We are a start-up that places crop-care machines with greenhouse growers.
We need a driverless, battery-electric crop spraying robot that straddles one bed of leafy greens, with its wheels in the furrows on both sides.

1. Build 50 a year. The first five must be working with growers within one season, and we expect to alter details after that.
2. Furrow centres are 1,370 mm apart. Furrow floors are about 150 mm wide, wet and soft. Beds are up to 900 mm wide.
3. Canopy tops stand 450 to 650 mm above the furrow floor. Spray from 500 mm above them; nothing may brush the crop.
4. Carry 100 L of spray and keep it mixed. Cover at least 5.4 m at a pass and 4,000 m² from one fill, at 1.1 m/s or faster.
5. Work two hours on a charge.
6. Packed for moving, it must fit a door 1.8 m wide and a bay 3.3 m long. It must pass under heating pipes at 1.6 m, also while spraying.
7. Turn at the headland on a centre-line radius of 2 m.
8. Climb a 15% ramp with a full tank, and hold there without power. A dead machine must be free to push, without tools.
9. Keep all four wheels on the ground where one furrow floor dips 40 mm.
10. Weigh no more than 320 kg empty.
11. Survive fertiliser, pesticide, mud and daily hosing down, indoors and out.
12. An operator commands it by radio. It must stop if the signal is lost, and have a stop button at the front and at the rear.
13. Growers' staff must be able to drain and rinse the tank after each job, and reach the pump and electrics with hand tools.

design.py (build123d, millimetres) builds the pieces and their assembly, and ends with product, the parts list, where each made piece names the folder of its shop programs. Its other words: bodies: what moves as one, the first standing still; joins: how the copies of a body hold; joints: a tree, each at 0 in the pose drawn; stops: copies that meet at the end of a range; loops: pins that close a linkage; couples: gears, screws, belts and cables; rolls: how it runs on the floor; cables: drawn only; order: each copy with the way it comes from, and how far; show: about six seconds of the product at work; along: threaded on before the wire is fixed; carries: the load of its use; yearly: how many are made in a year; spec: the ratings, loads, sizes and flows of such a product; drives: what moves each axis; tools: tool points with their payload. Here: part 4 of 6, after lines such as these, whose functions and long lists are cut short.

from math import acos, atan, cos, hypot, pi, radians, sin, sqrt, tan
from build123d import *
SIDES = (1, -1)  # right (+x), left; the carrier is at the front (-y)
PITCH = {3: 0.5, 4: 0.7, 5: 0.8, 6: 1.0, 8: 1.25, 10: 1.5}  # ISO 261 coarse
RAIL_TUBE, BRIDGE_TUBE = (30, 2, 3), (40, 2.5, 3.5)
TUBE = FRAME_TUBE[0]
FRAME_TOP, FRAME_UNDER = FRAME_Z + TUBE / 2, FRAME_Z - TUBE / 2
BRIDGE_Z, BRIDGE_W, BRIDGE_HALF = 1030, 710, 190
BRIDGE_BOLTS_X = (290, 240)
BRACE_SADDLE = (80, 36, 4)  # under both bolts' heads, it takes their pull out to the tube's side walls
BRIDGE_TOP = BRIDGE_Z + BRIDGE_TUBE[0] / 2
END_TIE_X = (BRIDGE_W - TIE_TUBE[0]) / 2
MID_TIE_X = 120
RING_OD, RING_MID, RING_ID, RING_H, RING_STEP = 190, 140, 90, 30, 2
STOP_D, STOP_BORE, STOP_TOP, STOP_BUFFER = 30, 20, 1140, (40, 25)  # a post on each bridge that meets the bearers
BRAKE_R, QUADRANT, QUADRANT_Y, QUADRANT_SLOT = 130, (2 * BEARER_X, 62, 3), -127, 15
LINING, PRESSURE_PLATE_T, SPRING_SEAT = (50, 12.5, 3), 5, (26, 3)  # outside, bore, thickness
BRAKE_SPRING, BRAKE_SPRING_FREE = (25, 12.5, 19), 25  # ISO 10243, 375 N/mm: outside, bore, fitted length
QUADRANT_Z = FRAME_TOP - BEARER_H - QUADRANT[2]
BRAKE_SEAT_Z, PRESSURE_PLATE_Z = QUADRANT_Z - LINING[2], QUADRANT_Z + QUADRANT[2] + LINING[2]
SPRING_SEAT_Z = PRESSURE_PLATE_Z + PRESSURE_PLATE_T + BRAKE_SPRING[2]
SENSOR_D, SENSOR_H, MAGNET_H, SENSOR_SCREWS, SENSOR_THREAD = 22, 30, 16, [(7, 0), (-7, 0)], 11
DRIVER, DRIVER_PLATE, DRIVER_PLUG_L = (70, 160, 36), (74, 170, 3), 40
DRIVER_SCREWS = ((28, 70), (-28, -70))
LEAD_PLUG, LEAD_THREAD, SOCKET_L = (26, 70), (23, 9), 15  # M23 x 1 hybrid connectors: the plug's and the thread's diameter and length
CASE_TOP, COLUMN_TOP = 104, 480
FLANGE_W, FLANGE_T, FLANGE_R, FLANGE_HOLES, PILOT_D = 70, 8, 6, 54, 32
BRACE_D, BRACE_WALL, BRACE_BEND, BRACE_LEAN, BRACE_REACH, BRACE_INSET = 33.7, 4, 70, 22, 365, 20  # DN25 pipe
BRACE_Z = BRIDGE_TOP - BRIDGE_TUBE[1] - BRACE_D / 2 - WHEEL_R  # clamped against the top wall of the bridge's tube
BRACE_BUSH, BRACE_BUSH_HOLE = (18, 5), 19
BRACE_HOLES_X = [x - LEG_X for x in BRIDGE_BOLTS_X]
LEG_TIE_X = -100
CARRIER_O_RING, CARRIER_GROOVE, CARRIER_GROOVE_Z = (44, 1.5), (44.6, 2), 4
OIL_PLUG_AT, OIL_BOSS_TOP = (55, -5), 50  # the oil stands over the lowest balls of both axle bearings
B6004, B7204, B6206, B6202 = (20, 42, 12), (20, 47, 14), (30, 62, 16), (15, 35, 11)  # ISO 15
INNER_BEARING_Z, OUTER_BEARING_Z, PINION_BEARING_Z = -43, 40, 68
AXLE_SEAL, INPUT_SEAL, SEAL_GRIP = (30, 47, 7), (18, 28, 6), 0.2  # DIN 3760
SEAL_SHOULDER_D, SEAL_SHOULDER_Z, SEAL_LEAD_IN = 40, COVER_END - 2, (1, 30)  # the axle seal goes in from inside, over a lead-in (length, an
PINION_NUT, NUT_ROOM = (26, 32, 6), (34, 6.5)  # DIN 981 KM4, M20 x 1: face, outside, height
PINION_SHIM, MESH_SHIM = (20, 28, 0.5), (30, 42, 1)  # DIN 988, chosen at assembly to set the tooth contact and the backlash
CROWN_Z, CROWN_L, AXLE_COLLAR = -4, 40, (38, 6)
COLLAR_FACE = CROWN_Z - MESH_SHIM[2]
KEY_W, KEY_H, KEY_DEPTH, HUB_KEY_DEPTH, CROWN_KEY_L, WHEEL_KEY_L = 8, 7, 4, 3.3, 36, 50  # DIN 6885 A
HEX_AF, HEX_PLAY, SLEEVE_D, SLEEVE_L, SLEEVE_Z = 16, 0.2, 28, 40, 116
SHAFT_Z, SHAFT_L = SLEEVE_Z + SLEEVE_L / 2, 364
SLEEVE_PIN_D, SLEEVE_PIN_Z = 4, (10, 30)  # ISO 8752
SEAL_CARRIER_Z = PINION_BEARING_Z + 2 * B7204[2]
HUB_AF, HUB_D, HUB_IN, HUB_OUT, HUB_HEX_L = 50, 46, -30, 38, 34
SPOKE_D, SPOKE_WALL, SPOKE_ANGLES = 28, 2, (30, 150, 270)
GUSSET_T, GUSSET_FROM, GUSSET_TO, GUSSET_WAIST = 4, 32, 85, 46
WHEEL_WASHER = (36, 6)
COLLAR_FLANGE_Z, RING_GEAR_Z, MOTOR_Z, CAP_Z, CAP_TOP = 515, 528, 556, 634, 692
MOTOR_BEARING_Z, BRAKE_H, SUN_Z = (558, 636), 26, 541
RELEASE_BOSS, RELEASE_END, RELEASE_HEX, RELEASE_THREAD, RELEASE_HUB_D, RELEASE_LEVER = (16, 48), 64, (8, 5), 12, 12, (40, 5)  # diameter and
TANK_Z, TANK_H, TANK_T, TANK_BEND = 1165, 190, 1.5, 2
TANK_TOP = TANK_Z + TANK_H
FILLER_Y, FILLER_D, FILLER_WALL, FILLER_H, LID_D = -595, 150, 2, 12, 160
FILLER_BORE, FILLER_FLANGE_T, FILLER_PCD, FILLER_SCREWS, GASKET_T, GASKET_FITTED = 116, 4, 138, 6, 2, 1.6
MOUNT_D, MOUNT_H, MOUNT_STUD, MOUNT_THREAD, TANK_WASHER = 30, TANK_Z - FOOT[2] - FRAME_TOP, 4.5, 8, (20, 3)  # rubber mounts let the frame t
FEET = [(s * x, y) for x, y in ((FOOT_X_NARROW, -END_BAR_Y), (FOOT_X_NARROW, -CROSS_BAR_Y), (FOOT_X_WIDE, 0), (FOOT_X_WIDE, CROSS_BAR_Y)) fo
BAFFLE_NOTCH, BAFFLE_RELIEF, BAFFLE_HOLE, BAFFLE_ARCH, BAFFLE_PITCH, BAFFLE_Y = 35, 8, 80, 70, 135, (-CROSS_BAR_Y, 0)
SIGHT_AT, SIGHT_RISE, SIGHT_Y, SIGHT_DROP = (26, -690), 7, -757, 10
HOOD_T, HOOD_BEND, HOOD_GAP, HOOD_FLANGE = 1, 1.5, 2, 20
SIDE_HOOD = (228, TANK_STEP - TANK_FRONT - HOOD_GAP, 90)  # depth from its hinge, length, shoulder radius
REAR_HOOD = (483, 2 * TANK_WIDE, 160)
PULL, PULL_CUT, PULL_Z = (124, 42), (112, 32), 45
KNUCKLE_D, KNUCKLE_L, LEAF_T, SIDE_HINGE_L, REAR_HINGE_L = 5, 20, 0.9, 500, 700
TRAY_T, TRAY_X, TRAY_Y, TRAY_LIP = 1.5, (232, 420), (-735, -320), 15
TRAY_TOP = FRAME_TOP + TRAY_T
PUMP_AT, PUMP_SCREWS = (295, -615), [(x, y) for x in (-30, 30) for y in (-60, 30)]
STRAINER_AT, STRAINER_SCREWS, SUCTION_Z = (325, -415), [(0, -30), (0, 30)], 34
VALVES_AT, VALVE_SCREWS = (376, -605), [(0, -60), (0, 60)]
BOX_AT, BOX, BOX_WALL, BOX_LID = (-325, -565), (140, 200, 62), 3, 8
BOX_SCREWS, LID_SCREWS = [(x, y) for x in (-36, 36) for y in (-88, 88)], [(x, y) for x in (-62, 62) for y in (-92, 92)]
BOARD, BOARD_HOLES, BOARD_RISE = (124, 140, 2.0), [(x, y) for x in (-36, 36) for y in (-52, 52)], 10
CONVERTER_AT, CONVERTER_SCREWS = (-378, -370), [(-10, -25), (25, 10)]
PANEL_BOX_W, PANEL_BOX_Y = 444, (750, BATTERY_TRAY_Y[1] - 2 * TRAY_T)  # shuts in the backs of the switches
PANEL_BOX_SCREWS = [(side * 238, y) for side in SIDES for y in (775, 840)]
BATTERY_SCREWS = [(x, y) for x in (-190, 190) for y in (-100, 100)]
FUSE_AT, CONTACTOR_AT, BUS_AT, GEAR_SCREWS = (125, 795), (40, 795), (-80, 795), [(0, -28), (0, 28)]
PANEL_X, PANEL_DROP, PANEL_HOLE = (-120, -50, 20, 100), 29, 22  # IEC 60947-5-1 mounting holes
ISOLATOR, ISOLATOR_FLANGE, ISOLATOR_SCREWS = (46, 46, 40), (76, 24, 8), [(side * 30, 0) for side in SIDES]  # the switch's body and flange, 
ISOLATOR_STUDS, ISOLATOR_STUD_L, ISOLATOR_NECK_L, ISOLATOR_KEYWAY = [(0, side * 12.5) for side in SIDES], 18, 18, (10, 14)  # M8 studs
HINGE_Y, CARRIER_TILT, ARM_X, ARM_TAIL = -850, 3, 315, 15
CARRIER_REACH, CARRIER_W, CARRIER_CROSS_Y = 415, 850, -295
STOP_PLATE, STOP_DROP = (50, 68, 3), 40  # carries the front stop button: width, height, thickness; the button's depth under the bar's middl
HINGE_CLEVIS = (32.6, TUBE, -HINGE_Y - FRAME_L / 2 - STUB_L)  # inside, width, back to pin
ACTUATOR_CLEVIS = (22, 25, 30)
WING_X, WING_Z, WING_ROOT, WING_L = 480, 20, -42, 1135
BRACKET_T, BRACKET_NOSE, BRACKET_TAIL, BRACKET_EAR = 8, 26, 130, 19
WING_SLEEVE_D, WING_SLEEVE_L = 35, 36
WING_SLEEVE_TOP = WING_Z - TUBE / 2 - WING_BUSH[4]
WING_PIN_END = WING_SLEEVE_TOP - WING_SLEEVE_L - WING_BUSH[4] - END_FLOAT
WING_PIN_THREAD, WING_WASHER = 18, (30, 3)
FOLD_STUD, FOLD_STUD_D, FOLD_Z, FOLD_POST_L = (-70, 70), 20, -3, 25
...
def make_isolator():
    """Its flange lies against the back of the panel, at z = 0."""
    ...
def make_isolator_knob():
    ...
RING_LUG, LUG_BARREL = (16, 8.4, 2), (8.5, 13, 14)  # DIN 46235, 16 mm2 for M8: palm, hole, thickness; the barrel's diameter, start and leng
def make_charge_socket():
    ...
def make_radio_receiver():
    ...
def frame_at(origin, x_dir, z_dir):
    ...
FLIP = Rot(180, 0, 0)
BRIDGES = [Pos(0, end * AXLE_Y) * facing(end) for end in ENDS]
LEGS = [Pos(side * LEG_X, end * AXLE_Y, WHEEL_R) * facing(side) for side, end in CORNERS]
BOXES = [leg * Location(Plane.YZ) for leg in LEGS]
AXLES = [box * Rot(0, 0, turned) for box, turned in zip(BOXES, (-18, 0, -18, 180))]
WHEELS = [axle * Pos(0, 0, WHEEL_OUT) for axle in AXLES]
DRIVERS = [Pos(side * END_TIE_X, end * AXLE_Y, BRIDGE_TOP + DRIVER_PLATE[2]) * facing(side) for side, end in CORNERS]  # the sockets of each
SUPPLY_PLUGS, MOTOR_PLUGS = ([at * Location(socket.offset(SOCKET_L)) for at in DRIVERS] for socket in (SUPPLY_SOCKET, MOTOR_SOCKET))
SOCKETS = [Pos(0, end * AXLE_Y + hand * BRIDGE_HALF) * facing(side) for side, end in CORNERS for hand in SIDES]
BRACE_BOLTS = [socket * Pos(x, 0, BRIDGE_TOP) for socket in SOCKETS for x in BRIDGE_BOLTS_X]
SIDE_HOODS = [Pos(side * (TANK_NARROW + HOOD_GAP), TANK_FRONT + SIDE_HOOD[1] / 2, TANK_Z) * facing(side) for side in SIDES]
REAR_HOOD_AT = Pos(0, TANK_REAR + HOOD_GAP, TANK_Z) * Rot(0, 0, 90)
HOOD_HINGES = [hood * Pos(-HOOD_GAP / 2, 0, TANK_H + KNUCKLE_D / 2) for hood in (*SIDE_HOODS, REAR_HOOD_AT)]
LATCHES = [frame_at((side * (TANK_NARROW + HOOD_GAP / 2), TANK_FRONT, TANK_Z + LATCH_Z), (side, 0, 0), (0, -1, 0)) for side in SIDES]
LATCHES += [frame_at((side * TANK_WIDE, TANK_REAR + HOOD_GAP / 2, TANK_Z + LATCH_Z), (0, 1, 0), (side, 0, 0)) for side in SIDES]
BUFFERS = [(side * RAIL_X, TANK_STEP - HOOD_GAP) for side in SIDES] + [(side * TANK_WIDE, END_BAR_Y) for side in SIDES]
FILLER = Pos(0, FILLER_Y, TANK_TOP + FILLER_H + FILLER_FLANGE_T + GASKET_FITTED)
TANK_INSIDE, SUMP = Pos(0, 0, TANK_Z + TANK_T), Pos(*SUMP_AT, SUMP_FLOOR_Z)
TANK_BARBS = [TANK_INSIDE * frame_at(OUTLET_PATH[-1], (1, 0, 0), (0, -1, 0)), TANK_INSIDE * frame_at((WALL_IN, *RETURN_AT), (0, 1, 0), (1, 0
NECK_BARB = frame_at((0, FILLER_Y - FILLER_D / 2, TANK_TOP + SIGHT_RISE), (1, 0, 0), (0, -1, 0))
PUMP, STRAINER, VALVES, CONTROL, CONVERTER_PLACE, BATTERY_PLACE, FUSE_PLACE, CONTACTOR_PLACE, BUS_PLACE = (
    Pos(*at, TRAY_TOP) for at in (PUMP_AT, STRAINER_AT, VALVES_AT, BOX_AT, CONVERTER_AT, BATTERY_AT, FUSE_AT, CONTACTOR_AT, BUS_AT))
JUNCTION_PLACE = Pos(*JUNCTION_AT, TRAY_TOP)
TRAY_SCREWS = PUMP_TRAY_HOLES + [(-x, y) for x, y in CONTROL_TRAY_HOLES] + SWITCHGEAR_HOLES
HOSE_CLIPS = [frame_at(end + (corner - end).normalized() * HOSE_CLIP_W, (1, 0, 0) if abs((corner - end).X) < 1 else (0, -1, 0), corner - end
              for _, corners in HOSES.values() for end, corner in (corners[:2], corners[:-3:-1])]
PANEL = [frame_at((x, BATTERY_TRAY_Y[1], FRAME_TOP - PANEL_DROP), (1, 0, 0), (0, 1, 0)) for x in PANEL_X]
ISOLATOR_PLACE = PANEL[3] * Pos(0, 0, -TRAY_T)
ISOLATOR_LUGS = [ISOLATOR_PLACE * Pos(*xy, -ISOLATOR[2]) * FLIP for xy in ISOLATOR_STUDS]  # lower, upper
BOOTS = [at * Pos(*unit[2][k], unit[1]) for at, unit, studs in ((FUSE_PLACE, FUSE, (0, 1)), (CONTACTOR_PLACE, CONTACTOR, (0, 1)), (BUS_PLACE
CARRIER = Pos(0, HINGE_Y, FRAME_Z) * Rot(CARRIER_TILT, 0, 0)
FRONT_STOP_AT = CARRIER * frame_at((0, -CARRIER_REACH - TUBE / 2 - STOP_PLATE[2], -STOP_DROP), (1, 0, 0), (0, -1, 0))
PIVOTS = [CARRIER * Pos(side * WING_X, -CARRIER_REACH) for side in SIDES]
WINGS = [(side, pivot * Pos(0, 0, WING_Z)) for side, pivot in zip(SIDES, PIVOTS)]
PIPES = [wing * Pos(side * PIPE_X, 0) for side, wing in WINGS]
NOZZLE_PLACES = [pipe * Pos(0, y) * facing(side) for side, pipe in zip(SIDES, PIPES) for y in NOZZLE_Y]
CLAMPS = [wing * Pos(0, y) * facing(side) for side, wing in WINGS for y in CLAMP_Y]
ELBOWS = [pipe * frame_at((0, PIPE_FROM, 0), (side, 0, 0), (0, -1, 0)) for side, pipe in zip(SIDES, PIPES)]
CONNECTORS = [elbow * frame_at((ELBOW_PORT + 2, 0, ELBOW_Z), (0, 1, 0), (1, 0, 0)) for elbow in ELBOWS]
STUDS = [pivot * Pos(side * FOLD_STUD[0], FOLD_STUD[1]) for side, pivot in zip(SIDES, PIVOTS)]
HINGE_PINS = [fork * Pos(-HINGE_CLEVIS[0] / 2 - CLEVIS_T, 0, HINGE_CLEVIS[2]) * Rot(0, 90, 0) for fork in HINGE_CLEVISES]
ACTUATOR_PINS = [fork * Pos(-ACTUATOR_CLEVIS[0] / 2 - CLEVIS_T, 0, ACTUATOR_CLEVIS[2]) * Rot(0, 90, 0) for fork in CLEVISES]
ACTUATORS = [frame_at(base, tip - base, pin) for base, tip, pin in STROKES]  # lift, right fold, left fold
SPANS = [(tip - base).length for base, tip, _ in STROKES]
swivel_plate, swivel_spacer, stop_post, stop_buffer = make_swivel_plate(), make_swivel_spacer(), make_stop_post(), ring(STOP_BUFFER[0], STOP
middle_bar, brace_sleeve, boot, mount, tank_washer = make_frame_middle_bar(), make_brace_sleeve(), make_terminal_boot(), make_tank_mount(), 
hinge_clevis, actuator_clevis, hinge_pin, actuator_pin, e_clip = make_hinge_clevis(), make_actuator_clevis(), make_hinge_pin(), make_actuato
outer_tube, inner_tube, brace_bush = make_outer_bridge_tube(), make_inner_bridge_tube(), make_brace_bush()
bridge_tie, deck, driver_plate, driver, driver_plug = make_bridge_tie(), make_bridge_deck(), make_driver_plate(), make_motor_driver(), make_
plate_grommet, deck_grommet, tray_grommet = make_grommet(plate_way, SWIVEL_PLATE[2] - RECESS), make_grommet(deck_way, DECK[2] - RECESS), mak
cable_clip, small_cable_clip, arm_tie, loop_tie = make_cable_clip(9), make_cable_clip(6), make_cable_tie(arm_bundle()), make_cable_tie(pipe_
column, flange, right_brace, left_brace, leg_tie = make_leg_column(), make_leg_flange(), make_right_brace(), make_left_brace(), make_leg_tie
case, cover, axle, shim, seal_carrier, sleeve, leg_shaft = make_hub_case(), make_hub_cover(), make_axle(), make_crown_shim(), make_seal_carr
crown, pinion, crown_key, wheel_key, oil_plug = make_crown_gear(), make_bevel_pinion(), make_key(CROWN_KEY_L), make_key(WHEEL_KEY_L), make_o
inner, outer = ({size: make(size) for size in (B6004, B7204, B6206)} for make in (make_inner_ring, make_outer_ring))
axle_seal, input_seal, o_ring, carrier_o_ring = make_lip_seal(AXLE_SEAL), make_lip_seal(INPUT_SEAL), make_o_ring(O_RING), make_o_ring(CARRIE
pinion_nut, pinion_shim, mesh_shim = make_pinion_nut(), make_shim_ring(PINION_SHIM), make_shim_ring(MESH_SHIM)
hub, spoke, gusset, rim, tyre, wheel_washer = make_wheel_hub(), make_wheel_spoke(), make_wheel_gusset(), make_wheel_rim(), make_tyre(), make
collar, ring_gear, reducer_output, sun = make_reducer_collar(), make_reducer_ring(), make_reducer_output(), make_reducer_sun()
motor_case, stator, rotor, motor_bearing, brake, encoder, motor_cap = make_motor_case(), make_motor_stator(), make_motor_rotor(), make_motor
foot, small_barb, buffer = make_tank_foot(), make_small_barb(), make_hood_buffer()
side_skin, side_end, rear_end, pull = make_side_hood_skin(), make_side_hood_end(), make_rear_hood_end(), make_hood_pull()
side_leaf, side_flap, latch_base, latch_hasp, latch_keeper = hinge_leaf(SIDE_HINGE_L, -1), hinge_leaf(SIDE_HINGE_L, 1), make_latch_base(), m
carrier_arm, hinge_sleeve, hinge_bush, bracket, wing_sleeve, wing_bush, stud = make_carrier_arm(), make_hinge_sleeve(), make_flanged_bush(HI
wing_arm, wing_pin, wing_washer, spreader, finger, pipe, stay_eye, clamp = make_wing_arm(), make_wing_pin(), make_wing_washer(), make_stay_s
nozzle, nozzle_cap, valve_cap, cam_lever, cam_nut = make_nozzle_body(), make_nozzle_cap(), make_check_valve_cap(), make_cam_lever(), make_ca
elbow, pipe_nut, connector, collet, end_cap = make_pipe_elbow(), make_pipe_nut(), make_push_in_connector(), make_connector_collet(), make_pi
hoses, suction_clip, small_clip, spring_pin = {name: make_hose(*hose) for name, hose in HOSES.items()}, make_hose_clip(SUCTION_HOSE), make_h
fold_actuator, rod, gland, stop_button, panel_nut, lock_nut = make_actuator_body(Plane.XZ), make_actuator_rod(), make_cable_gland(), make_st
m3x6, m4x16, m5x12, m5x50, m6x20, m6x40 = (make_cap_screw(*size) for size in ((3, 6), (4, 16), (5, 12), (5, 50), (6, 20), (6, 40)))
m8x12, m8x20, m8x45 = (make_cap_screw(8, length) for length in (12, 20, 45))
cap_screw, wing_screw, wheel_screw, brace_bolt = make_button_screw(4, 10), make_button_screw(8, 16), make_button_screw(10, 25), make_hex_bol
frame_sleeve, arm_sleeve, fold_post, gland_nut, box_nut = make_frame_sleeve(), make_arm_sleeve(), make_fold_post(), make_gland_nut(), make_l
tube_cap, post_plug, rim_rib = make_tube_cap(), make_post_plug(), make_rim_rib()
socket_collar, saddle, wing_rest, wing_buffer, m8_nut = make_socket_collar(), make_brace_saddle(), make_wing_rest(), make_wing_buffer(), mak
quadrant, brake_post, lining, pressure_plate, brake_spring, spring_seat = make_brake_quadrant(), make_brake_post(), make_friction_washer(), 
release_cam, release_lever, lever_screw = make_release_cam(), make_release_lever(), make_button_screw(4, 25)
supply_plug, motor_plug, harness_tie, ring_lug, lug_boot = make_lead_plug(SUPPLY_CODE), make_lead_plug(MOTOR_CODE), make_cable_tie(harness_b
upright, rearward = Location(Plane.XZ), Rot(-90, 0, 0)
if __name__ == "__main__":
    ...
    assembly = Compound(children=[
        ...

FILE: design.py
        *[at * Pos(0, -BRIDGE_HALF, BRIDGE_Z) * inner_tube for at in BRIDGES],  # Inner bridge tube
        *[at * Pos(0, -BRIDGE_HALF, BRIDGE_TOP - BRIDGE_TUBE[0]) * stop_post for at in BRIDGES],  # Stop post
        *[at * Pos(0, -BRIDGE_HALF, STOP_TOP - STOP_BUFFER[1]) * stop_buffer for at in BRIDGES],  # Stop buffer
        *[at * Pos(x, 0, BRIDGE_Z) * bridge_tie for at in BRIDGES for x in (MID_TIE_X, -MID_TIE_X, END_TIE_X, -END_TIE_X)],  # Bridge tie
        *[at * Pos(0, 0, BRIDGE_TOP) * deck for at in BRIDGES],  # Bridge deck
        *[at * Pos(0, 0, BRIDGE_TOP) * deck_grommet for at in BRIDGES],  # Deck grommet
        *[at * Pos(0, 0, QUADRANT_Z) * quadrant for at in BRIDGES],  # Brake quadrant
        *[at * Pos(0, -BRAKE_R, BRAKE_SEAT_Z) * brake_post for at in BRIDGES],  # Brake post
        *[at * Pos(0, -BRAKE_R, z) * lining for at in BRIDGES for z in (BRAKE_SEAT_Z, QUADRANT_Z + QUADRANT[2])],  # Friction washer
        *[at * Pos(0, -BRAKE_R, PRESSURE_PLATE_Z) * pressure_plate for at in BRIDGES],  # Pressure plate
        *[at * Pos(0, -BRAKE_R, PRESSURE_PLATE_Z + PRESSURE_PLATE_T) * brake_spring for at in BRIDGES],  # Brake spring
        *[at * Pos(0, -BRAKE_R, SPRING_SEAT_Z) * spring_seat for at in BRIDGES],  # Spring seat
        *[at * Pos(0, -BRAKE_R, SPRING_SEAT_Z + SPRING_SEAT[1]) * lock_nut for at in BRIDGES],  # Brake nut
        *[at * Pos(0, 0, -DRIVER_PLATE[2]) * driver_plate for at in DRIVERS],  # Driver plate
        *[at * driver for at in DRIVERS],  # Motor driver
        *[at * driver_plug for at in DRIVERS],  # Driver plug
        *[at * supply_plug for at in SUPPLY_PLUGS],  # Supply plug
        *[at * motor_plug for at in MOTOR_PLUGS],  # Motor plug
        *[at * Pos(*xy, -DRIVER_PLATE[2]) * FLIP * m5x12 for at in DRIVERS for xy in DRIVER_SCREWS],  # Driver screw with thread lock
        *[at * frame_at((BRIDGE_W / 2, 0, BRIDGE_Z), (0, 1, 0), (1, 0, 0)) * socket_collar for at in SOCKETS],  # Socket collar
        *[at * Pos(sum(BRIDGE_BOLTS_X) / 2, 0, BRIDGE_TOP) * saddle for at in SOCKETS],  # Brace saddle
        *[at * Pos(0, 0, BRACE_SADDLE[2]) * brace_bolt for at in BRACE_BOLTS],  # Brace bolt
        *[at * Pos(0, 0, -BRIDGE_TUBE[1] - BRACE_D) * FLIP * brace_bush for at in BRACE_BOLTS],  # Brace bush
        *[at * Pos(0, 0, -BRIDGE_TUBE[1] - BRACE_D - BRACE_BUSH[1]) * FLIP * lock_nut for at in BRACE_BOLTS],  # Brace nut
        *[at * Pos(0, 0, CASE_TOP + FLANGE_T) * column for at in LEGS],  # Leg column
        *[at * end * flange for at in LEGS for end in (Pos(0, 0, CASE_TOP + FLANGE_T) * FLIP, Pos(0, 0, COLUMN_TOP - FLANGE_T))],  # Leg flange
        *[at * Pos(0, BRIDGE_HALF, BRACE_Z) * right_brace for at in LEGS],  # Right brace
        *[at * Pos(0, -BRIDGE_HALF, BRACE_Z) * left_brace for at in LEGS],  # Left brace
        *[at * Pos(x, hand * BRIDGE_HALF, BRACE_Z) * brace_sleeve for at in LEGS for hand in SIDES for x in BRACE_HOLES_X],  # Brace sleeve
        *[at * Pos(LEG_TIE_X, 0, BRACE_Z) * leg_tie for at in LEGS],  # Leg tie
        *[at * case for at in BOXES],  # Hub case
        *[at * cover for at in BOXES],  # Hub cover
        *[at * Pos(*xy, COVER_FACE) * m6x20 for at in BOXES for xy in LUG_SCREWS],  # Cover screw with thread lock
        *[at * Pos(*OIL_PLUG_AT, OIL_BOSS_TOP) * oil_plug for at in BOXES],  # Oil plug with thread sealant
        *[at * Pos(0, 0, O_RING_Z) * o_ring for at in BOXES],  # Cover O-ring
        *[at * Pos(*xy, CASE_TOP + FLANGE_T) * m8x20 for at in LEGS for xy in FLANGE_SCREWS],  # Case screw with thread lock
        *[at * Pos(0, 0, INNER_BEARING_Z) * outer[B6004] for at in BOXES],  # Boss bearing outer ring
        *[at * Pos(0, 0, INNER_BEARING_Z) * inner[B6004] for at in BOXES],  # Boss bearing inner ring
        *[at * Pos(0, 0, OUTER_BEARING_Z) * outer[B6206] for at in BOXES],  # Axle bearing outer ring
        *[at * Pos(0, 0, OUTER_BEARING_Z) * inner[B6206] for at in BOXES],  # Axle bearing inner ring
        *[at * Pos(0, 0, PINION_BEARING_Z + k * B7204[2]) * outer[B7204] for at in LEGS for k in (0, 1)],  # Pinion bearing outer ring
        *[at * Pos(0, 0, PINION_BEARING_Z + k * B7204[2]) * inner[B7204] for at in LEGS for k in (0, 1)],  # Pinion bearing inner ring
        *[at * Pos(0, 0, SEAL_SHOULDER_Z - AXLE_SEAL[2]) * axle_seal for at in BOXES],  # Axle seal
        *[at * Pos(0, 0, SEAL_CARRIER_Z) * seal_carrier for at in LEGS],  # Seal carrier
        *[at * Pos(0, 0, SEAL_CARRIER_Z + CARRIER_GROOVE_Z) * carrier_o_ring for at in LEGS],  # Carrier O-ring
        *[at * Pos(0, 0, INPUT_SEAL_Z) * input_seal for at in LEGS],  # Input seal
        *[at * pinion for at in LEGS],  # Bevel pinion
        *[at * Pos(0, 0, PINION_BEARING_Z - PINION_SHIM[2]) * pinion_shim for at in LEGS],  # Pinion shim
        *[at * Pos(0, 0, SEAL_CARRIER_Z) * pinion_nut for at in LEGS],  # Pinion nut with thread lock
        *[at * Pos(0, 0, SLEEVE_Z) * sleeve for at in LEGS],  # Shaft sleeve
        *[at * Pos(0, 0, SHAFT_Z) * leg_shaft for at in LEGS],  # Leg shaft
        *[at * Pos(0, SLEEVE_D / 2 - 1, SLEEVE_Z + z) * upright * spring_pin for at in LEGS for z in SLEEVE_PIN_Z],  # Sleeve pin
        *[at * axle for at in AXLES],  # Axle
        *[at * Pos(0, 0, COLLAR_FACE) * mesh_shim for at in AXLES],  # Mesh shim
        *[at * crown for at in AXLES],  # Crown gear
        *[at * Pos(0, 0, CROWN_Z + CROWN_L) * shim for at in AXLES],  # Crown shim
        *[at * Pos(AXLE_KEYS[0][0] / 2 - KEY_DEPTH, 0, AXLE_KEYS[0][1]) * crown_key for at in AXLES],  # Crown key
        *[at * Pos(AXLE_KEYS[1][0] / 2 - KEY_DEPTH, 0, AXLE_KEYS[1][1]) * wheel_key for at in AXLES],  # Wheel key
        *[at * hub for at in WHEELS],  # Wheel hub
        *[at * Rot(0, 0, a) * Pos(HUB_AF / 2, 0) * spoke for at in WHEELS for a in SPOKE_ANGLES],  # Wheel spoke
        *[at * Rot(0, 0, a + 60) * Pos(0, 0, -GUSSET_T / 2) * gusset for at in WHEELS for a in SPOKE_ANGLES],  # Wheel gusset
        *[at * rim for at in WHEELS],  # Wheel rim
        *[at * rim_rib for at in WHEELS],  # Rim rib
        *[at * tyre for at in WHEELS],  # Tyre
        *[at * Pos(0, 0, HUB_OUT) * wheel_washer for at in WHEELS],  # Wheel washer
        *[at * Pos(0, 0, HUB_OUT + WHEEL_WASHER[1]) * wheel_screw for at in WHEELS],  # Wheel screw with thread lock
        *[at * collar for at in LEGS],  # Reducer collar
        *[at * ring_gear for at in LEGS],  # Reducer ring
        *[at * reducer_output for at in LEGS],  # Reducer output
        *[at * sun for at in LEGS],  # Reducer sun
        *[at * Pos(*xy, COLUMN_TOP - FLANGE_T) * FLIP * m8x20 for at in LEGS for xy in FLANGE_SCREWS],  # Reducer screw with thread lock
        *[at * motor_case for at in LEGS],  # Motor case
        *[at * stator for at in LEGS],  # Motor stator
        *[at * rotor for at in LEGS],  # Motor rotor
        *[at * Pos(0, 0, z) * motor_bearing for at in LEGS for z in MOTOR_BEARING_Z],  # Motor bearing
        *[at * brake for at in LEGS],  # Motor brake
        *[at * encoder for at in LEGS],  # Motor encoder
        *[at * motor_cap for at in LEGS],  # Motor cap
        *[at * Location(RELEASE) * release_cam for at in LEGS],  # Release cam
        *[at * Location(RELEASE) * release_lever for at in LEGS],  # Release lever
        *[at * Location(RELEASE.offset(LEVER_FACE)) * lever_screw for at in LEGS],  # Lever screw with thread lock
        *[at * Location(plane) * cap_screw for at in LEGS for plane in CAP_SCREW_PLANES],  # Motor cap screw with thread lock
        *[at * Pos(*xy, COLLAR_FLANGE_Z) * FLIP * m5x50 for at in LEGS for xy in TIE_SCREWS],  # Motor tie screw
        Pos(0, 0, TANK_Z) * make_tank_floor(),  # Tank floor-1
        Pos(0, 0, TANK_Z + TANK_T) * make_right_tank_wall(),  # Right tank wall-1
        Pos(0, 0, TANK_Z + TANK_T) * make_left_tank_wall(),  # Left tank wall-1
        Pos(0, BAFFLE_Y[0], TANK_Z + TANK_H / 2) * upright * make_narrow_baffle(),  # Narrow baffle-1
        Pos(0, BAFFLE_Y[1], TANK_Z + TANK_H / 2) * upright * make_wide_baffle(),  # Wide baffle-1
        Pos(0, 0, TANK_TOP - TANK_T) * make_tank_top(),  # Tank top-1
        Pos(0, FILLER_Y, TANK_TOP) * make_filler_neck(),  # Filler neck-1
        Pos(0, FILLER_Y, TANK_TOP + FILLER_H) * make_filler_flange(),  # Filler flange-1
        FILLER * Pos(0, 0, -GASKET_FITTED / 2) * make_lid_gasket(),  # Lid gasket-1
        FILLER * make_lid_ring(),  # Lid ring-1
        *[FILLER * Pos(*xy, LID_RING_T - LID_SCREW_SINK) * cap_screw for xy in RING_LID_SCREWS],  # Lid ring screw with thread sealant
        FILLER * make_filler_basket(),  # Filler basket-1
        FILLER * Rot(0, 0, 30) * make_tank_lid(),  # Tank lid-1
        *[Pos(*xy, FRAME_TOP + MOUNT_H) * foot for xy in FEET],  # Tank foot
        *[Pos(*xy, FRAME_TOP) * mount for xy in FEET],  # Tank mount
        *[Pos(*xy, FRAME_UNDER) * FLIP * tank_washer for xy in FEET],  # Tank washer
        *[Pos(*xy, FRAME_UNDER - TANK_WASHER[1]) * FLIP * m6x40 for xy in FEET],  # Tank screw with thread lock
        SUMP * Pos(0, 0, TANK_T) * make_sump_wall(),  # Sump wall-1
        SUMP * make_sump_floor(),  # Sump floor-1
        TANK_INSIDE * make_dip_pipe(),  # Dip pipe-1
        TANK_INSIDE * make_outlet_bend(),  # Outlet bend-1
        TANK_INSIDE * make_agitator_pipe(),  # Agitator pipe-1

        TANK_BARBS[0] * make_outlet_barb(),  # Outlet barb-1
        *[at * small_barb for at in (TANK_BARBS[1], NECK_BARB)],  # Small barb
        Pos(*SIGHT_AT, TANK_Z) * make_sight_elbow(),  # Sight tube elbow-1
        SUMP * make_drain_socket(),  # Drain socket-1
        SUMP * Pos(0, 0, -DRAIN_THREAD[1] - 3) * make_drain_cock(),  # Drain cock-1
        *[at * side_skin for at in SIDE_HOODS],  # Side hood skin
        *[at * Pos(0, y) * upright * side_end for at in SIDE_HOODS for y in (SIDE_HOOD[1] / 2, HOOD_T - SIDE_HOOD[1] / 2)],  # Side hood end
        *[at * frame_at((SIDE_HOOD[0], 0, PULL_Z), (0, 1, 0), (1, 0, 0)) * pull for at in SIDE_HOODS],  # Hood pull
        REAR_HOOD_AT * make_rear_hood_skin(),  # Rear hood skin-1
        *[REAR_HOOD_AT * Pos(0, y) * upright * rear_end for y in (REAR_HOOD[1] / 2, HOOD_T - REAR_HOOD[1] / 2)],  # Rear hood end
        REAR_HOOD_AT * Pos(REAR_HOOD[0] - HOOD_T / 2, 0) * make_edge_trim(),  # Edge trim-1
        *[at * side_leaf for at in HOOD_HINGES[:2]],  # Side hinge leaf
        *[at * side_flap for at in HOOD_HINGES[:2]],  # Side hinge flap
        HOOD_HINGES[2] * hinge_leaf(REAR_HINGE_L, -1),  # Rear hinge leaf-1
        HOOD_HINGES[2] * hinge_leaf(REAR_HINGE_L, 1),  # Rear hinge flap-1
        *[at * latch_base for at in LATCHES],  # Latch base
        *[at * latch_hasp for at in LATCHES],  # Latch hasp
        *[at * latch_keeper for at in LATCHES],  # Latch keeper
        *[Pos(*xy, FRAME_TOP) * FLIP * buffer for xy in BUFFERS],  # Hood buffer
        PUMP * make_pump(),  # Pump-1
        STRAINER * make_suction_strainer(),  # Suction strainer-1
        VALVES * make_valve_block(),  # Valve block-1
        Pos() * hoses["Suction hose"],  # Suction hose-1
        Pos() * hoses["Pump inlet hose"],  # Pump inlet hose-1
        Pos() * hoses["Pressure hose"],  # Pressure hose-1
        Pos() * hoses["Return hose"],  # Return hose-1
        Pos() * hoses["Sight tube"],  # Sight tube-1
        *[at * suction_clip for at in HOSE_CLIPS[:4]],  # Suction hose clip
        *[at * small_clip for at in HOSE_CLIPS[4:]],  # Hose clip
        CONTROL * make_control_box(),  # Control box-1
        CONTROL * Pos(0, 0, BOARD_RISE) * make_controller_board(),  # Controller board-1
        *[CONTROL * Pos(*xy, BOARD_RISE + BOARD[2]) * m3x6 for xy in BOARD_HOLES],  # Board screw
        CONTROL * Pos(0, 0, BOX[2]) * make_control_box_lid(),  # Control box lid-1
        *[CONTROL * Pos(*xy, BOX[2] + BOX_LID) * m4x16 for xy in LID_SCREWS],  # Box lid screw
        *[CONTROL * Location(plane) * gland for plane in GLAND_PLANES],  # Cable gland
        *[CONTROL * Location(plane) * Pos(0, 0, -BOX_WALL) * FLIP * gland_nut for plane in GLAND_PLANES],  # Gland nut
        CONVERTER_PLACE * make_converter(),  # Converter-1
        JUNCTION_PLACE * make_stop_junction(),  # Stop junction-1
        BATTERY_PLACE * make_battery(),  # Battery-1
        *[BATTERY_PLACE * Pos(*xy, -TRAY_T) * FLIP * m8x12 for xy in BATTERY_SCREWS],  # Battery screw with nylon patch
        FUSE_PLACE * make_fuse_holder(),  # Main fuse-1
        CONTACTOR_PLACE * make_contactor(),  # Contactor-1
        BUS_PLACE * make_bus_block(),  # Bus block-1
        *[at * boot for at in BOOTS],  # Terminal boot
        *[Pos(*xy, FRAME_TOP) * FLIP * m5x12 for xy in TRAY_SCREWS],  # Tray screw with nylon patch
        *[at * stop_button for at in (PANEL[0], FRONT_STOP_AT)],  # Emergency stop button
        PANEL[1] * make_radio_receiver(),  # Radio receiver-1
        PANEL[2] * make_charge_socket(),  # Charge socket-1
        ISOLATOR_PLACE * make_isolator(),  # Isolator switch-1
        ISOLATOR_PLACE * Pos(0, 0, ISOLATOR_NECK_L) * make_isolator_knob(),  # Isolator knob-1
        *[PANEL[3] * Pos(*xy) * m5x12 for xy in ISOLATOR_SCREWS],  # Isolator screw with nylon patch
        *[at * ring_lug for at in ISOLATOR_LUGS],  # Ring lug
        *[at * Pos(0, 0, RING_LUG[2]) * m8_nut for at in ISOLATOR_LUGS],  # Terminal nut
        *[at * lug_boot for at in ISOLATOR_LUGS],  # Lug boot
        *[at * FLIP * panel_nut for at in (*[device * Pos(0, 0, -TRAY_T) for device in PANEL[:3]], FRONT_STOP_AT * Pos(0, 0, -STOP_PLATE[2]))],  # Panel nut
        Pos(0, 0, FRAME_TOP) * make_panel_box(),  # Panel box-1
        Pos(0, PANEL_BOX_Y[0], FRAME_TOP) * upright * make_panel_box_end(),  # Panel box end-1
        *[Pos(*xy, FRAME_TOP - HOOD_T) * FLIP * m5x12 for xy in PANEL_BOX_SCREWS],  # Panel box screw
        *[Pos(*xy, TRAY_TOP) * box_nut for xy in PANEL_BOX_SCREWS],  # Panel box nut
        CARRIER * Pos(0, -CARRIER_REACH) * make_carrier_bar(),  # Carrier bar-1
        FRONT_STOP_AT * Pos(0, 0, -STOP_PLATE[2]) * make_stop_plate(),  # Stop plate-1
        *[CARRIER * Pos(side * ARM_X, 0) * carrier_arm for side in SIDES],  # Carrier arm
        *[CARRIER * Pos(side * ARM_X, y) * Rot(0, turn, 0) * arm_tie for side in SIDES for y, turn in ARM_TIES],  # Arm tie
        CARRIER * Pos(-TUBE, CARRIER_CROSS_Y) * make_carrier_cross(),  # Carrier cross-1
        CARRIER * Pos(-TUBE / 2, CARRIER_CROSS_Y - TUBE / 2) * make_carrier_stub(),  # Carrier stub-1
        *[CARRIER * Pos(side * ARM_X, 0) * Rot(0, 90, 0) * hinge_sleeve for side in SIDES],  # Hinge sleeve
        *[CARRIER * Pos(side * ARM_X + hand * TUBE / 2, 0) * Rot(0, hand * 90, 0) * hinge_bush for side in SIDES for hand in SIDES],  # Hinge bush
        *[at * hinge_pin for at in HINGE_PINS],  # Hinge pin
        *[at * Pos(0, 0, clevis_grip(HINGE_CLEVIS)) * e_clip for at in HINGE_PINS],  # Hinge clip
        *[at * Pos(0, 0, BRACKET_Z + BRACKET_T * (side < 0)) * Rot(0, 180 * (side < 0), 0) * bracket for side, at in zip(SIDES, PIVOTS)],  # Wing bracket
        *[at * Pos(0, 0, WING_SLEEVE_TOP - WING_SLEEVE_L) * wing_sleeve for at in PIVOTS],  # Wing sleeve
        *[at * Pos(0, 0, WING_SLEEVE_TOP - k * WING_SLEEVE_L) * Rot(180 * k, 0, 0) * wing_bush for at in PIVOTS for k in (0, 1)],  # Wing bush
        *[at * stud for at in STUDS],  # Fold stud
        *[at * Pos(0, 0, STUD_SHOULDER + STUD_GRIP) * e_clip for at in STUDS],  # Stud clip
        ACTUATORS[0] * make_actuator_body(Plane.XY, side_lead=True),  # Lift actuator-1
        *[at * rearward * fold_actuator for at in ACTUATORS[1:]],  # Fold actuator
        ACTUATORS[0] * Pos(SPANS[0], 0) * make_actuator_rod(),  # Lift rod-1
        *[at * Pos(span, 0) * rod for at, span in zip(ACTUATORS[1:], SPANS[1:])],  # Actuator rod
        *[at * actuator_pin for at in ACTUATOR_PINS],  # Actuator pin
        *[at * Pos(0, 0, clevis_grip(ACTUATOR_CLEVIS)) * e_clip for at in ACTUATOR_PINS],  # Actuator clip
        *[at * wing_arm for _, at in WINGS],  # Wing arm
        *[at * arm_sleeve for at in CLAMPS],  # Arm sleeve
        *[at * Pos(0, FOLD_BASE_Y, -TUBE / 2 - FOLD_POST_L) * fold_post for _, at in WINGS],  # Fold post
        *[at * Pos(0, 0, WING_PIN_END) * FLIP * wing_pin for at in PIVOTS],  # Wing pin
        *[at * Pos(0, 0, WING_PIN_END) * FLIP * wing_washer for at in PIVOTS],  # Wing washer
        *[at * Pos(0, 0, WING_PIN_END - WING_WASHER[1]) * FLIP * wing_screw for at in PIVOTS],  # Wing screw with thread lock
        *[at * Pos(0, WING_L + SPREADER_T) * upright * spreader for _, at in WINGS],  # Stay spreader
        *[at * Pos(side * (PIPE_X - 3) / 2, FINGER_Y, TUBE / 2) * finger for side, at in WINGS],  # Pipe finger
        *[at * pipe for at in PIPES],  # Boom pipe
        *[at * Pos(0, STAY_Y) * upright * stay_eye for at in PIPES],  # Stay eye
        *[at * Pos(0, LOOP_TIE_Y) * loop_tie for at in PIPES],  # Loop tie
        *[at * upright * clamp for at in CLAMPS],  # Pipe clamp
        *[at * Pos(0, 0, TUBE / 2) * m6x40 for at in CLAMPS],  # Clamp screw
        *[at * Pos(CLAMP_BOLT_X, 0, CLAMP_R) * cam_lever for at in CLAMPS],  # Cam lever
        *[at * Pos(CLAMP_BOLT_X, 0, CLAMP_UNDER) * FLIP * cam_nut for at in CLAMPS],  # Cam nut
        *[at * nozzle for at in NOZZLE_PLACES],  # Nozzle body
        *[at * Pos(0, 0, NOZZLE_CAP_Z) * nozzle_cap for at in NOZZLE_PLACES],  # Nozzle cap
        *[at * Pos(0, 20, NOZZLE_VALVE_Z) * rearward * valve_cap for at in NOZZLE_PLACES],  # Check valve cap
        *[at * elbow for at in ELBOWS],  # Pipe elbow
        *[at * Pos(0, 0, -8) * FLIP * pipe_nut for at in ELBOWS],  # Pipe nut
        *[at * connector for at in CONNECTORS],  # Push-in connector
        *[at * Pos(0, 0, 22) * collet for at in CONNECTORS],  # Connector collet
        *[at * Pos(0, PIPE_FROM + PIPE_L) * rearward * end_cap for at in PIPES],  # Pipe end cap
    ])

# ---------------------------------------------------------------- the product

STAINLESS, BRIGHT, CAST = "stainless steel 304", "stainless steel", "cast aluminium"
BLACK, GREEN, WHEEL_BLACK = "black plastic", "#2fbf8a plastic", "black paint"


def made(name, material=STAINLESS, finish=BRIGHT):
    return {name: {"folder": name.lower().replace(" ", "_"), "material": material, "finish": finish}}


def bought(what, finish, material, grams, threads=None):
    return {"bought": what, "finish": finish, "material": material, "grams": grams, **({"threads": threads} if threads else {})}


def standard(what):
    return {"bought": what, "finish": BRIGHT, "material": STAINLESS}


def thread(d, start, end, male=False, pitch=None):
    return {"male": male, "d": d, "pitch": pitch or PITCH[d], "from": list(start), "to": list(end)}


def threads(d, points, start, end):
    return [thread(d, (x, y, start), (x, y, end)) for x, y in points]


def base_threads(points, d=5):
    return threads(d, points, 0, UNIT_THREAD + d - 5)


def socket_thread(socket):
    return [thread(LEAD_THREAD[0], socket.offset(SOCKET_L).origin, socket.offset(2).origin, True, 1)]


PLUG_THREAD = [thread(LEAD_THREAD[0], (0, 0, -LEAD_THREAD[1]), (0, 0, 0), pitch=1)]
MOTOR = "brushless motor 48 V 500 W 3000 rpm 1.6 N m, with Hall sensors, encoder and 2 N m spring-applied brake with latching hand release"
REDUCER = "two-stage planetary reducer 20:1, 60 N m peak"
ACTUATOR, LIFT_ACTUATOR = (f"linear actuator 24 V 40 W, 1500 N, {stroke} mm stroke, self-locking lead screw with hand-key socket, signalling limit switches and position potentiometer" for stroke in (STROKE, LIFT_STROKE))
SLEWING = "sealed four-point slewing ring bearing 90 x 190 x 30"
NOZZLE = "saddle nozzle body for 20 mm pipe"
FITTING = "push-in connector G1/4 for 12 mm hose"
DRIVER_UNIT = "brushless motor driver 48 V 30 A with CAN and brake output, IP67"
LATCH = "stainless adjustable over-centre toggle latch"
PINION_BEARING = "sealed angular contact ball bearing 7204 B-2RS, greased for life"  # a matched pair, back to back; they stand above the oil
BARREL = [thread(PANEL_HOLE, (0, 0, -1), (0, 0, -BARREL_L), True, 1)]

PIECES = {}
for name in ("Frame rail", "Frame end bar", "Frame cross bar", "Frame sleeve", "Swivel bearer", "Hinge stub", "Lift post", "Corner post", "Swivel plate", "Stop post", "Hinge clevis", "Actuator clevis",
             "Pump tray", "Control tray", "Battery tray", "Outer bridge tube", "Inner bridge tube", "Brace bush", "Bridge tie", "Bridge deck", "Driver plate", "Leg column", "Leg flange", "Right brace", "Left brace", "Leg tie",
             "Wheel washer", "Tank floor", "Right tank wall", "Left tank wall", "Narrow baffle", "Wide baffle", "Tank top", "Filler neck", "Filler flange", "Tank foot", "Outlet barb", "Small barb",
             "Side hood skin", "Side hood end", "Rear hood skin", "Rear hood end", "Carrier bar", "Carrier arm", "Carrier cross", "Carrier stub", "Hinge sleeve", "Hinge pin",
             "Wing bracket", "Wing sleeve", "Fold stud", "Actuator pin", "Wing arm", "Arm sleeve", "Fold post", "Wing pin", "Wing washer", "Stay spreader", "Pipe finger", "Boom pipe", "Stay eye", "Pipe clamp",
             "Frame middle bar", "Brace sleeve", "Tank washer", "Sump wall", "Sump floor", "Dip pipe", "Outlet bend", "Agitator pipe", "Stop plate", "Panel box", "Panel box end", "Tube cap",
             "Socket collar", "Brace saddle", "Brake quadrant", "Brake post", "Pressure plate", "Spring seat", "Wing rest"):
    PIECES |= made(name)
for name in ("Wheel hub", "Wheel spoke", "Wheel gusset", "Wheel rim", "Rim rib"):
    PIECES |= made(name, "mild steel S235", WHEEL_BLACK)
for name in ("Axle", "Crown shim", "Shaft sleeve", "Leg shaft"):
    PIECES |= made(name, "alloy steel 42CrMo4", "blackened steel")
for name in ("Hub case", "Hub cover"):
    PIECES |= made(name, "aluminium A356", CAST)
for name in ("Swivel spacer", "Seal carrier"):
    PIECES |= made(name, "aluminium 6061-T6", "aluminium")
PIECES |= made("Controller board", "FR4", "green plastic")
PIECES |= {
    "Inner ring screw": standard("ISO4762 M8x45"), "Tank screw with thread lock": standard("ISO4762 M6x40"), "Battery screw with nylon patch": standard("ISO4762 M8x12"),
    "Outer ring screw with thread lock": standard("ISO4762 M8x20"), "Case screw with thread lock": standard("ISO4762 M8x20"), "Reducer screw with thread lock": standard("ISO4762 M8x20"), "Wing screw with thread lock": standard("ISO7380 M8x16"),
    "Cover screw with thread lock": standard("ISO4762 M6x20"), "Clamp screw": standard("ISO4762 M6x40"), "Motor tie screw": standard("ISO4762 M5x50"),
    "Encoder screw with thread lock": standard("ISO4762 M4x16"), "Magnet screw with thread lock": standard("ISO4762 M4x16"), "Driver screw with thread lock": standard("ISO4762 M5x12"), "Tray screw with nylon patch": standard("ISO4762 M5x12"),
    "Box lid screw": standard("ISO4762 M4x16"), "Board screw": standard("ISO4762 M3x6"), "Motor cap screw with thread lock": standard("ISO7380 M4x10"), "Wheel screw with thread lock": standard("ISO7380 M10x25"),
    "Lid ring screw with thread sealant": standard("ISO7380 M4x10"), "Panel box screw": standard("ISO4762 M5x12"), "Panel box nut": standard("ISO7040 M5"),
    "Brace bolt": standard("ISO4017 M10x60"), "Brace nut": standard("ISO7040 M10"), "Oil plug with thread sealant": standard("ISO4026 M10x10"),
    "Hinge clip": standard("DIN6799 10"), "Actuator clip": standard("DIN6799 10"), "Stud clip": standard("DIN6799 10"),
    "Boss bearing outer ring": {"bought": "BEARING 6004"}, "Boss bearing inner ring": {"bought": "BEARING 6004"},
    "Pinion bearing outer ring": bought(PINION_BEARING, "steel", "bearing steel 100Cr6", 65), "Pinion bearing inner ring": bought(PINION_BEARING, "steel", "bearing steel 100Cr6", 45),
    "Pinion nut with thread lock": bought("bearing lock nut DIN 981 KM4", "blackened steel", "steel C45", 19, [thread(B7204[0], (0, 0, 0), (0, 0, PINION_NUT[2]), pitch=1)]),
    "Pinion shim": bought("shim ring DIN 988 20 x 28 x 0.5", "steel", "spring steel", 1), "Mesh shim": bought("shim ring DIN 988 30 x 42 x 1", "steel", "spring steel", 5),
    "Axle bearing outer ring": bought("ball bearing 6206", "steel", "bearing steel 100Cr6", 130), "Axle bearing inner ring": bought("ball bearing 6206", "steel", "bearing steel 100Cr6", 70),
    "Cover O-ring": {"bought": "ORING 132x2", "material": "rubber NBR"}, "Carrier O-ring": {"bought": "ORING 44x1.5", "material": "rubber NBR"},
    "Axle seal": bought("double-lip shaft seal 30 x 47 x 7", "black rubber", "rubber NBR", 12), "Input seal": bought("shaft seal 18 x 28 x 6, packed with grease", "black rubber", "rubber NBR", 4),
    "Crown key": bought("parallel key DIN 6885 A 8 x 7 x 36", "steel", "steel C45", 15), "Wheel key": bought("parallel key DIN 6885 A 8 x 7 x 50", "steel", "steel C45", 21),
    "Sleeve pin": bought("spring pin ISO 8752 4 x 26", "blackened steel", "spring steel", 2),
    "Crown gear": bought("case-hardened bevel gear, module 3, 40 teeth", "steel", "case-hardening steel 16MnCr5", 980),
    "Bevel pinion": bought("case-hardened bevel pinion shaft, module 3, 10 teeth", "steel", "case-hardening steel 16MnCr5", 270, [thread(B7204[0], (0, 0, PINION_THREAD[0]), (0, 0, PINION_THREAD[1]), True, 1)]),
    "Tyre": bought("solid lugged paddy tyre 650 x 68", "black rubber", "rubber NR", 6000),
    "Reducer collar": bought(REDUCER, CAST, "aluminium A380", 420, threads(8, FLANGE_SCREWS, COLUMN_TOP, COLUMN_TOP + COLLAR_THREAD)),
    "Reducer ring": bought(REDUCER, "black paint", "alloy steel 42CrMo4", 640), "Reducer output": bought(REDUCER, "steel", "alloy steel 42CrMo4", 800),
    "Reducer sun": bought(REDUCER, "steel", "alloy steel 42CrMo4", 40),
    "Motor case": bought(MOTOR, "aluminium", "aluminium 6063-T6", 950, threads(5, TIE_SCREWS, MOTOR_Z, MOTOR_Z + 11) + [thread(4, p.origin - p.z_dir * 2, p.origin - p.z_dir * 12) for p in CAP_SCREW_PLANES]),
    "Motor stator": bought(MOTOR, "copper", "electrical steel M400-50A", 1700), "Motor rotor": bought(MOTOR, "steel", "steel C45", 1050),
    "Motor bearing": bought(MOTOR, "steel", "bearing steel 100Cr6", 45), "Motor brake": bought(MOTOR, "blackened steel", "mild steel S235", 450), "Motor encoder": bought(MOTOR, BLACK, "PA6-GF30", 20),
    "Motor cap": bought("end cap of the motor, with its cable grommet", "black paint", "aluminium 5052-H32", 190),
    "Motor driver": bought(DRIVER_UNIT, "aluminium", "aluminium 6063-T6", 480, base_threads(DRIVER_SCREWS) + socket_thread(SUPPLY_SOCKET)),
    "Driver plug": bought(DRIVER_UNIT, BLACK, "PA6-GF30", 70, socket_thread(MOTOR_SOCKET)),
    "Supply plug": bought("M23 hybrid plug, 2 x 30 A and 2 signal socket contacts, coded 120 degrees, IP67", BLACK, "zinc", 95, PLUG_THREAD),
    "Motor plug": bought("M23 hybrid plug, 3 x 30 A and 9 signal pins, coded 200 degrees, IP67", BLACK, "zinc", 100, PLUG_THREAD),
    "Friction washer": bought("friction washer 50 x 12.5 x 3 of moulded brake lining, friction 0.4", "dark grey plastic", "phenolic laminate", 11),
    "Brake spring": bought(f"die spring ISO 10243 heavy, 25 x 12.5, free length {BRAKE_SPRING_FREE}, 375 N/mm, ground ends", "red paint", "spring steel", 35), "Brake nut": standard("ISO7040 M10"),
    "Release cam": bought(MOTOR, BRIGHT, STAINLESS, 20, [thread(4, (0, 0, RELEASE_END - RELEASE_HEX[1]), (0, 0, RELEASE_END - RELEASE_HEX[1] - RELEASE_THREAD))]),
    "Release lever": bought("freewheel lever of the motor's brake, with its sealing lip", BLACK, "PA6-GF30", 5), "Lever screw with thread lock": standard("ISO7380 M4x25"),
    "Slewing outer ring": bought(SLEWING, "zinc steel", "alloy steel 42CrMo4", 2500, threads(8, OUTER_RING_SCREWS, 0, RING_H - RING_STEP)),
    "Slewing inner ring": bought(SLEWING, "zinc steel", "alloy steel 42CrMo4", 1800, threads(8, INNER_RING_SCREWS, RING_H, RING_STEP)),
    "Steering angle encoder": bought("touchless Hall angle encoder 5 V, IP67", BLACK, "aluminium 6061-T6", 45, threads(4, SENSOR_SCREWS, 0, -SENSOR_THREAD)),
    "Encoder magnet": bought("potted position magnet for a touchless encoder", "aluminium", "aluminium 6061-T6", 30, threads(4, SENSOR_SCREWS, 0, SENSOR_THREAD)),
    "Plate grommet": bought("rubber grommet strip for 8 mm plate", "black rubber", "rubber EPDM", 4), "Deck grommet": bought("rubber grommet strip for 8 mm plate", "black rubber", "rubber EPDM", 5),
    "Tray grommet": bought("rubber grommet 76 x 44", "black rubber", "rubber EPDM", 3), "Edge trim": bought("self-gripping rubber edge trim, cut to length", "black rubber", "rubber EPDM", 34),
    "Tray edge trim": bought("self-gripping rubber edge trim for 1.5 mm sheet, cut to length", "black rubber", "rubber EPDM", 2),
    "Cable clip": bought("self-adhesive cable clip 7 to 9 mm", BLACK, "PA6", 1), "Small cable clip": bought("self-adhesive cable clip 4 to 6 mm", BLACK, "PA6", 1),
    "Arm tie": bought("cable tie 4.8 x 200", "white plastic", "PA6", 1) | {"flexible": True}, "Loop tie": bought("cable tie 4.8 x 200", "white plastic", "PA6", 1) | {"flexible": True},
    "Harness tie": bought("cable tie 4.8 x 200", "white plastic", "PA6", 1) | {"flexible": True},
    "Hose holder": bought("self-adhesive clip for 12 mm hose", BLACK, "PA6", 1), "Terminal boot": bought("insulating boot for a stud terminal", "black rubber", "silicone", 2),
    "Tank mount": bought("rubber-metal mount 30 x 15, M6 stud and nut, 45 Shore A, 200 N/mm", "black rubber", "rubber CR", 30,
                         [thread(6, (0, 0, 0), (0, 0, MOUNT_THREAD)), thread(6, (0, 0, MOUNT_H), (0, 0, MOUNT_H + MOUNT_STUD), True)]),
    "Post plug": bought("ribbed end plug for 25 x 25 tube", BLACK, "LDPE", 3),
    "Stop buffer": bought("rubber sleeve 30 x 40 x 25", "black rubber", "rubber EPDM", 16), "Hood buffer": bought("self-adhesive rubber buffer 20 x 20", "black rubber", "rubber EPDM", 6),
    "Lid ring": bought("tank lid ring 160 mm", BLACK, "PP", 70, [thread(LID_THREAD[0], (0, 0, LID_RING_T), (0, 0, -6), pitch=LID_THREAD[1])]),
    "Tank lid": bought("vented screw lid with seal", BLACK, "PP", 80, [thread(LID_THREAD[0], (0, 0, LID_RING_T), (0, 0, LID_THREAD[2]), True, LID_THREAD[1])]),
    "Lid gasket": bought("flat gasket of the lid ring", "black rubber", "rubber EPDM", 16), "Filler basket": bought("filler basket strainer 95 mm, rim 103", "white plastic", "PP", 55),
    "Sight tube elbow": bought("stainless weld-on elbow for 8 mm hose", BRIGHT, STAINLESS, 20),
    "Drain socket": bought("stainless weld-on socket G1/2", BRIGHT, STAINLESS, 40, [thread(DRAIN_THREAD[0], (0, 0, -3 - DRAIN_THREAD[1]), (0, 0, -3), pitch=1.814)]),
    "Drain cock": bought("stainless mini ball valve G1/2 with hose tail and PTFE thread seal", BRIGHT, STAINLESS, 130, [thread(DRAIN_THREAD[0], (0, 0, 0), (0, 0, DRAIN_THREAD[1] - 3), True, 1.814)]),
    "Hood pull": bought("snap-in recessed pull 124 x 42", "#e4e4f0 plastic", "ASA", 25),
    "Side hinge leaf": bought("stainless piano hinge 500 mm", BRIGHT, STAINLESS, 110), "Side hinge flap": bought("stainless piano hinge 500 mm", BRIGHT, STAINLESS, 100),
    "Rear hinge leaf": bought("stainless piano hinge 700 mm", BRIGHT, STAINLESS, 155), "Rear hinge flap": bought("stainless piano hinge 700 mm", BRIGHT, STAINLESS, 140),
    "Latch base": bought(LATCH, BRIGHT, STAINLESS, 14), "Latch hasp": bought(LATCH, BRIGHT, STAINLESS, 22), "Latch keeper": bought("stainless latch keeper", BRIGHT, STAINLESS, 12),
    "Pump": bought("diaphragm pump 24 V 180 W, 15 L/min at 3 bar, with 5 bar pressure switch", BLACK, "PP", 3200, base_threads(PUMP_SCREWS)),
    "Suction strainer": bought("suction strainer 50 mesh with shut-off valve, for 19 mm hose", BLACK, "PP", 180, base_threads(STRAINER_SCREWS)),
    "Valve block": bought("spray valve block: filter, relief regulator, pressure sensor and two solenoid valves 24 V 8 W with push-in outlets", BLACK, "PA6-GF30", 850, base_threads(VALVE_SCREWS)),
    "Control box": bought("IP66 enclosure 200 x 140 x 70 with brass inserts and vent", "light grey plastic", "PC", 330, base_threads(BOX_SCREWS) + threads(4, LID_SCREWS, BOX[2], BOX[2] - 10)
                          + threads(3, BOARD_HOLES, BOARD_RISE, BOARD_RISE - 7)),
    "Control box lid": bought("gasketed lid of the IP66 enclosure", "light grey plastic", "PC", 120),
    "Cable gland": bought("cable gland M12 x 1.5, IP68", BLACK, "PA6", 5, [thread(12, (0, 0, 0), (0, 0, -8), True, 1.5)]),
    "Gland nut": bought("lock nut M12 x 1.5", BLACK, "PA6", 1, [thread(12, (0, 0, 0), (0, 0, 4.5), pitch=1.5)]),
    "Converter": bought("DC-DC converter 48 V to 24 V 20 A, potted", "aluminium", "aluminium A380", 320, base_threads(CONVERTER_SCREWS)),
    "Battery": bought("LiFePO4 battery 48 V 50 Ah with protection board, thermistor, shrouded plugs and a charge port with its own 25 A fuse", "#23407a plastic", "ABS V0", 22000, base_threads(BATTERY_SCREWS, 8)),
    "Main fuse": bought("sealed fuse holder with 80 A fuse, 58 V, IP67", BLACK, "PBT-GF30 V0", 110, base_threads(GEAR_SCREWS)),
    "Contactor": bought("sealed contactor 48 V 150 A with precharge, coil 24 V 3 W", BLACK, "PBT-GF30 V0", 380, base_threads(GEAR_SCREWS)),
    "Bus block": bought("potted two-pole bus block 150 A with fused, keyed sockets, a fused auxiliary way and CAN hub, IP67", "red plastic", "PBT-GF30 V0", 260, base_threads(GEAR_SCREWS)),
    "Stop junction": bought("potted three-way junction block with keyed sockets, wired in series for a stop loop, IP67", BLACK, "PBT-GF30 V0", 70, base_threads(GEAR_SCREWS)),
    "Emergency stop button": bought("latching emergency stop button 22 mm, 24 V 3 A, IP66", "red plastic", "PA6-GF30", 50, BARREL),
    "Radio receiver": bought("2.4 GHz radio receiver with antenna and fail-safe stop relay, 5 V, IP67", BLACK, "ASA", 60, BARREL),
    "Charge socket": bought("capped charge socket 58 V 20 A, IP67", BLACK, "PA6-GF30", 40, BARREL),
    "Isolator switch": bought("battery isolator switch 58 V 100 A, IP67, with two M8 studs and a flange with M5 inserts", BLACK, "PA6-GF30", 170,
                              threads(5, ISOLATOR_SCREWS, 0, -ISOLATOR_FLANGE[2]) + [thread(8, (*xy, -ISOLATOR[2]), (*xy, -ISOLATOR[2] - ISOLATOR_STUD_L), True) for xy in ISOLATOR_STUDS]),

    "Isolator knob": bought("push-on knob of the isolator", "red plastic", "PA6-GF30", 18), "Isolator screw with nylon patch": standard("ISO4762 M5x12"), "Terminal nut": standard("ISO7040 M8"),
    "Ring lug": bought("tinned crimp ring terminal 16 mm2 for M8", "aluminium", "copper", 10), "Lug boot": bought("right-angle insulating boot for an M8 ring terminal", "red plastic", "silicone", 7),
    "Panel nut": bought("panel nut M22 x 1", BLACK, "PA6-GF30", 3, [thread(PANEL_HOLE, (0, 0, 0), (0, 0, 6), pitch=1)]),
    "Hinge bush": bought("flanged polymer bush 12 x 14 x 10", "grey plastic", "acetal (POM)", 1), "Wing bush": bought("flanged polymer bush 20 x 23 x 16", "grey plastic", "acetal (POM)", 3),
    "Lift actuator": bought(LIFT_ACTUATOR, "#e2e2de paint", "aluminium 6063-T6", 900), "Fold actuator": bought(ACTUATOR, "#e2e2de paint", "aluminium 6063-T6", 900),
    "Lift rod": bought(LIFT_ACTUATOR, "aluminium", "aluminium 6063-T6", 130), "Actuator rod": bought(ACTUATOR, "aluminium", "aluminium 6063-T6", 130),
    "Wing buffer": bought("rubber buffer 30 x 15 with M8 stud, 200 N/mm", "black rubber", "rubber CR", 28, [thread(8, (0, 0, 0), (0, 0, -WING_BUFFER_STUD), True)]), "Buffer nut": standard("ISO7040 M8"),
    "Cam lever": bought("quick-release cam lever M5", "#c0283c paint", "aluminium 6061-T6", 24, [thread(5, (0, 0, 14 - CAM_BOLT_L), (0, 0, -CAM_BOLT_L), True)]),
    "Cam nut": bought("knurled nut M5 of the cam lever", "#c0283c paint", "aluminium 6061-T6", 3, [thread(5, (0, 0, 0), (0, 0, 10))]),
    "Nozzle body": bought(NOZZLE, BLACK, "PA6-GF30", 42, [thread(17, (0, 0, NOZZLE_CAP_Z), (0, 0, NOZZLE_CAP_Z - 10), True, 1.5), thread(20, (0, 20, NOZZLE_VALVE_Z), (0, 31, NOZZLE_VALVE_Z), True, 1.5)]),
    "Nozzle cap": bought("nozzle cap with 110-02 flat fan tip", GREEN, "PP", 8, [thread(17, (0, 0, 0), (0, 0, -10), pitch=1.5)]),
    "Check valve cap": bought("diaphragm check valve cap, 0.7 bar", GREEN, "PP", 6, [thread(20, (0, 0, 0), (0, 0, 11), pitch=1.5)]),
    "Pipe elbow": bought("compression elbow for 20 mm pipe, G1/4 port", BLACK, "PP", 16, [
        thread(ELBOW_THREAD[0], (0, 0, -8), (0, 0, -8 - ELBOW_THREAD[1]), True, 2), thread(PORT_THREAD[0], (ELBOW_PORT + 2, 0, ELBOW_Z), (ELBOW_PORT + 2 - PORT_THREAD[1], 0, ELBOW_Z), pitch=1.337)]),
    "Pipe nut": bought("nut of the compression elbow", "#2a8f62 plastic", "PP", 12, [thread(ELBOW_THREAD[0], (0, 0, 0), (0, 0, 15), pitch=2)]),
    "Push-in connector": bought(FITTING, "brass", "brass CW617N", 40, [thread(PORT_THREAD[0], (0, 0, 0), (0, 0, 1 - PORT_THREAD[1]), True, 1.337)]),
    "Connector collet": bought(FITTING, "#2038b0 plastic", "acetal (POM)", 1),
    "Suction hose": bought("spray hose 19 x 25, cut to length", "black rubber", "rubber EPDM", 20), "Pump inlet hose": bought("spray hose 19 x 25, cut to length", "black rubber", "rubber EPDM", 16),
    "Pressure hose": bought("spray hose 8 x 12, 20 bar, cut to length", "black rubber", "rubber EPDM", 16), "Return hose": bought("spray hose 8 x 12, 20 bar, cut to length", "black rubber", "rubber EPDM", 22),
    "Sight tube": bought("clear hose 8 x 12, cut to length", "#dcdcd8 plastic", "silicone", 25),
    "Suction hose clip": bought("stainless band clip for 25 mm hose", BRIGHT, STAINLESS, 2.3) | {"flexible": True},
    "Hose clip": bought("stainless band clip for 12 mm hose", BRIGHT, STAINLESS, 1.2) | {"flexible": True},
    "Pipe end cap": bought("compression end cap for 20 mm pipe", BLACK, "PP", 12),
}


def nth(name, k=0):
    return f"{name}-{k + 1}"


def share(name, k, count):
    """The k-th set of so many copies."""
    return [nth(name, k * count + i) for i in range(count)]


def each(k, *names):
    return [nth(name, k) for name in names]


def join(how, one, *others):
    return [[one, other, how] for other in others]


def put(copies, direction=None, travel=60):
    copies = [copies] if isinstance(copies, str) else list(copies)
    return {"put": copies, **({"from": list(direction), "travel": travel} if direction else {})}


def group(name, *steps):
    return {"group": name, "steps": list(steps)}


UP, DOWN, RIGHT, LEFT, BACK, AHEAD = (0, 0, 1), (0, 0, -1), (1, 0, 0), (-1, 0, 0), (0, 1, 0), (0, -1, 0)
END_NAMES, SIDE_NAMES = ("front", "rear"), ("right", "left")
CORNER_NAMES = [f"{end} {side}" for end in END_NAMES for side in SIDE_NAMES]
BODIES, JOINS, JOINTS, STOPS, LOOPS, COUPLES, DRIVES, ORDER = {"frame": []}, [], [], [], [], [], [], []

# The frame is welded first (TIG, 308L filler, as are all stainless seams).
RAILS, BEARERS, END_BARS = share("Frame rail", 0, 2), share("Swivel bearer", 0, 2), share("Frame end bar", 0, 2)
CROSS_BARS, MIDDLE_BARS = share("Frame cross bar", 0, 6), share("Frame middle bar", 0, 3)
for k in range(2):
    JOINS += join("weld", RAILS[k], *END_BARS, *CROSS_BARS[k::2]) + join("weld", BEARERS[k], *END_BARS, *CROSS_BARS[k::2], *MIDDLE_BARS, *share("Swivel plate", 0, 2), *share("Brake quadrant", 0, 2))
JOINS += join("weld", END_BARS[0], "Hinge stub-1", "Hinge stub-2", "Lift post-1", "Pump tray-1", "Control tray-1") + join("weld", "Lift post-1", "Actuator clevis-1")
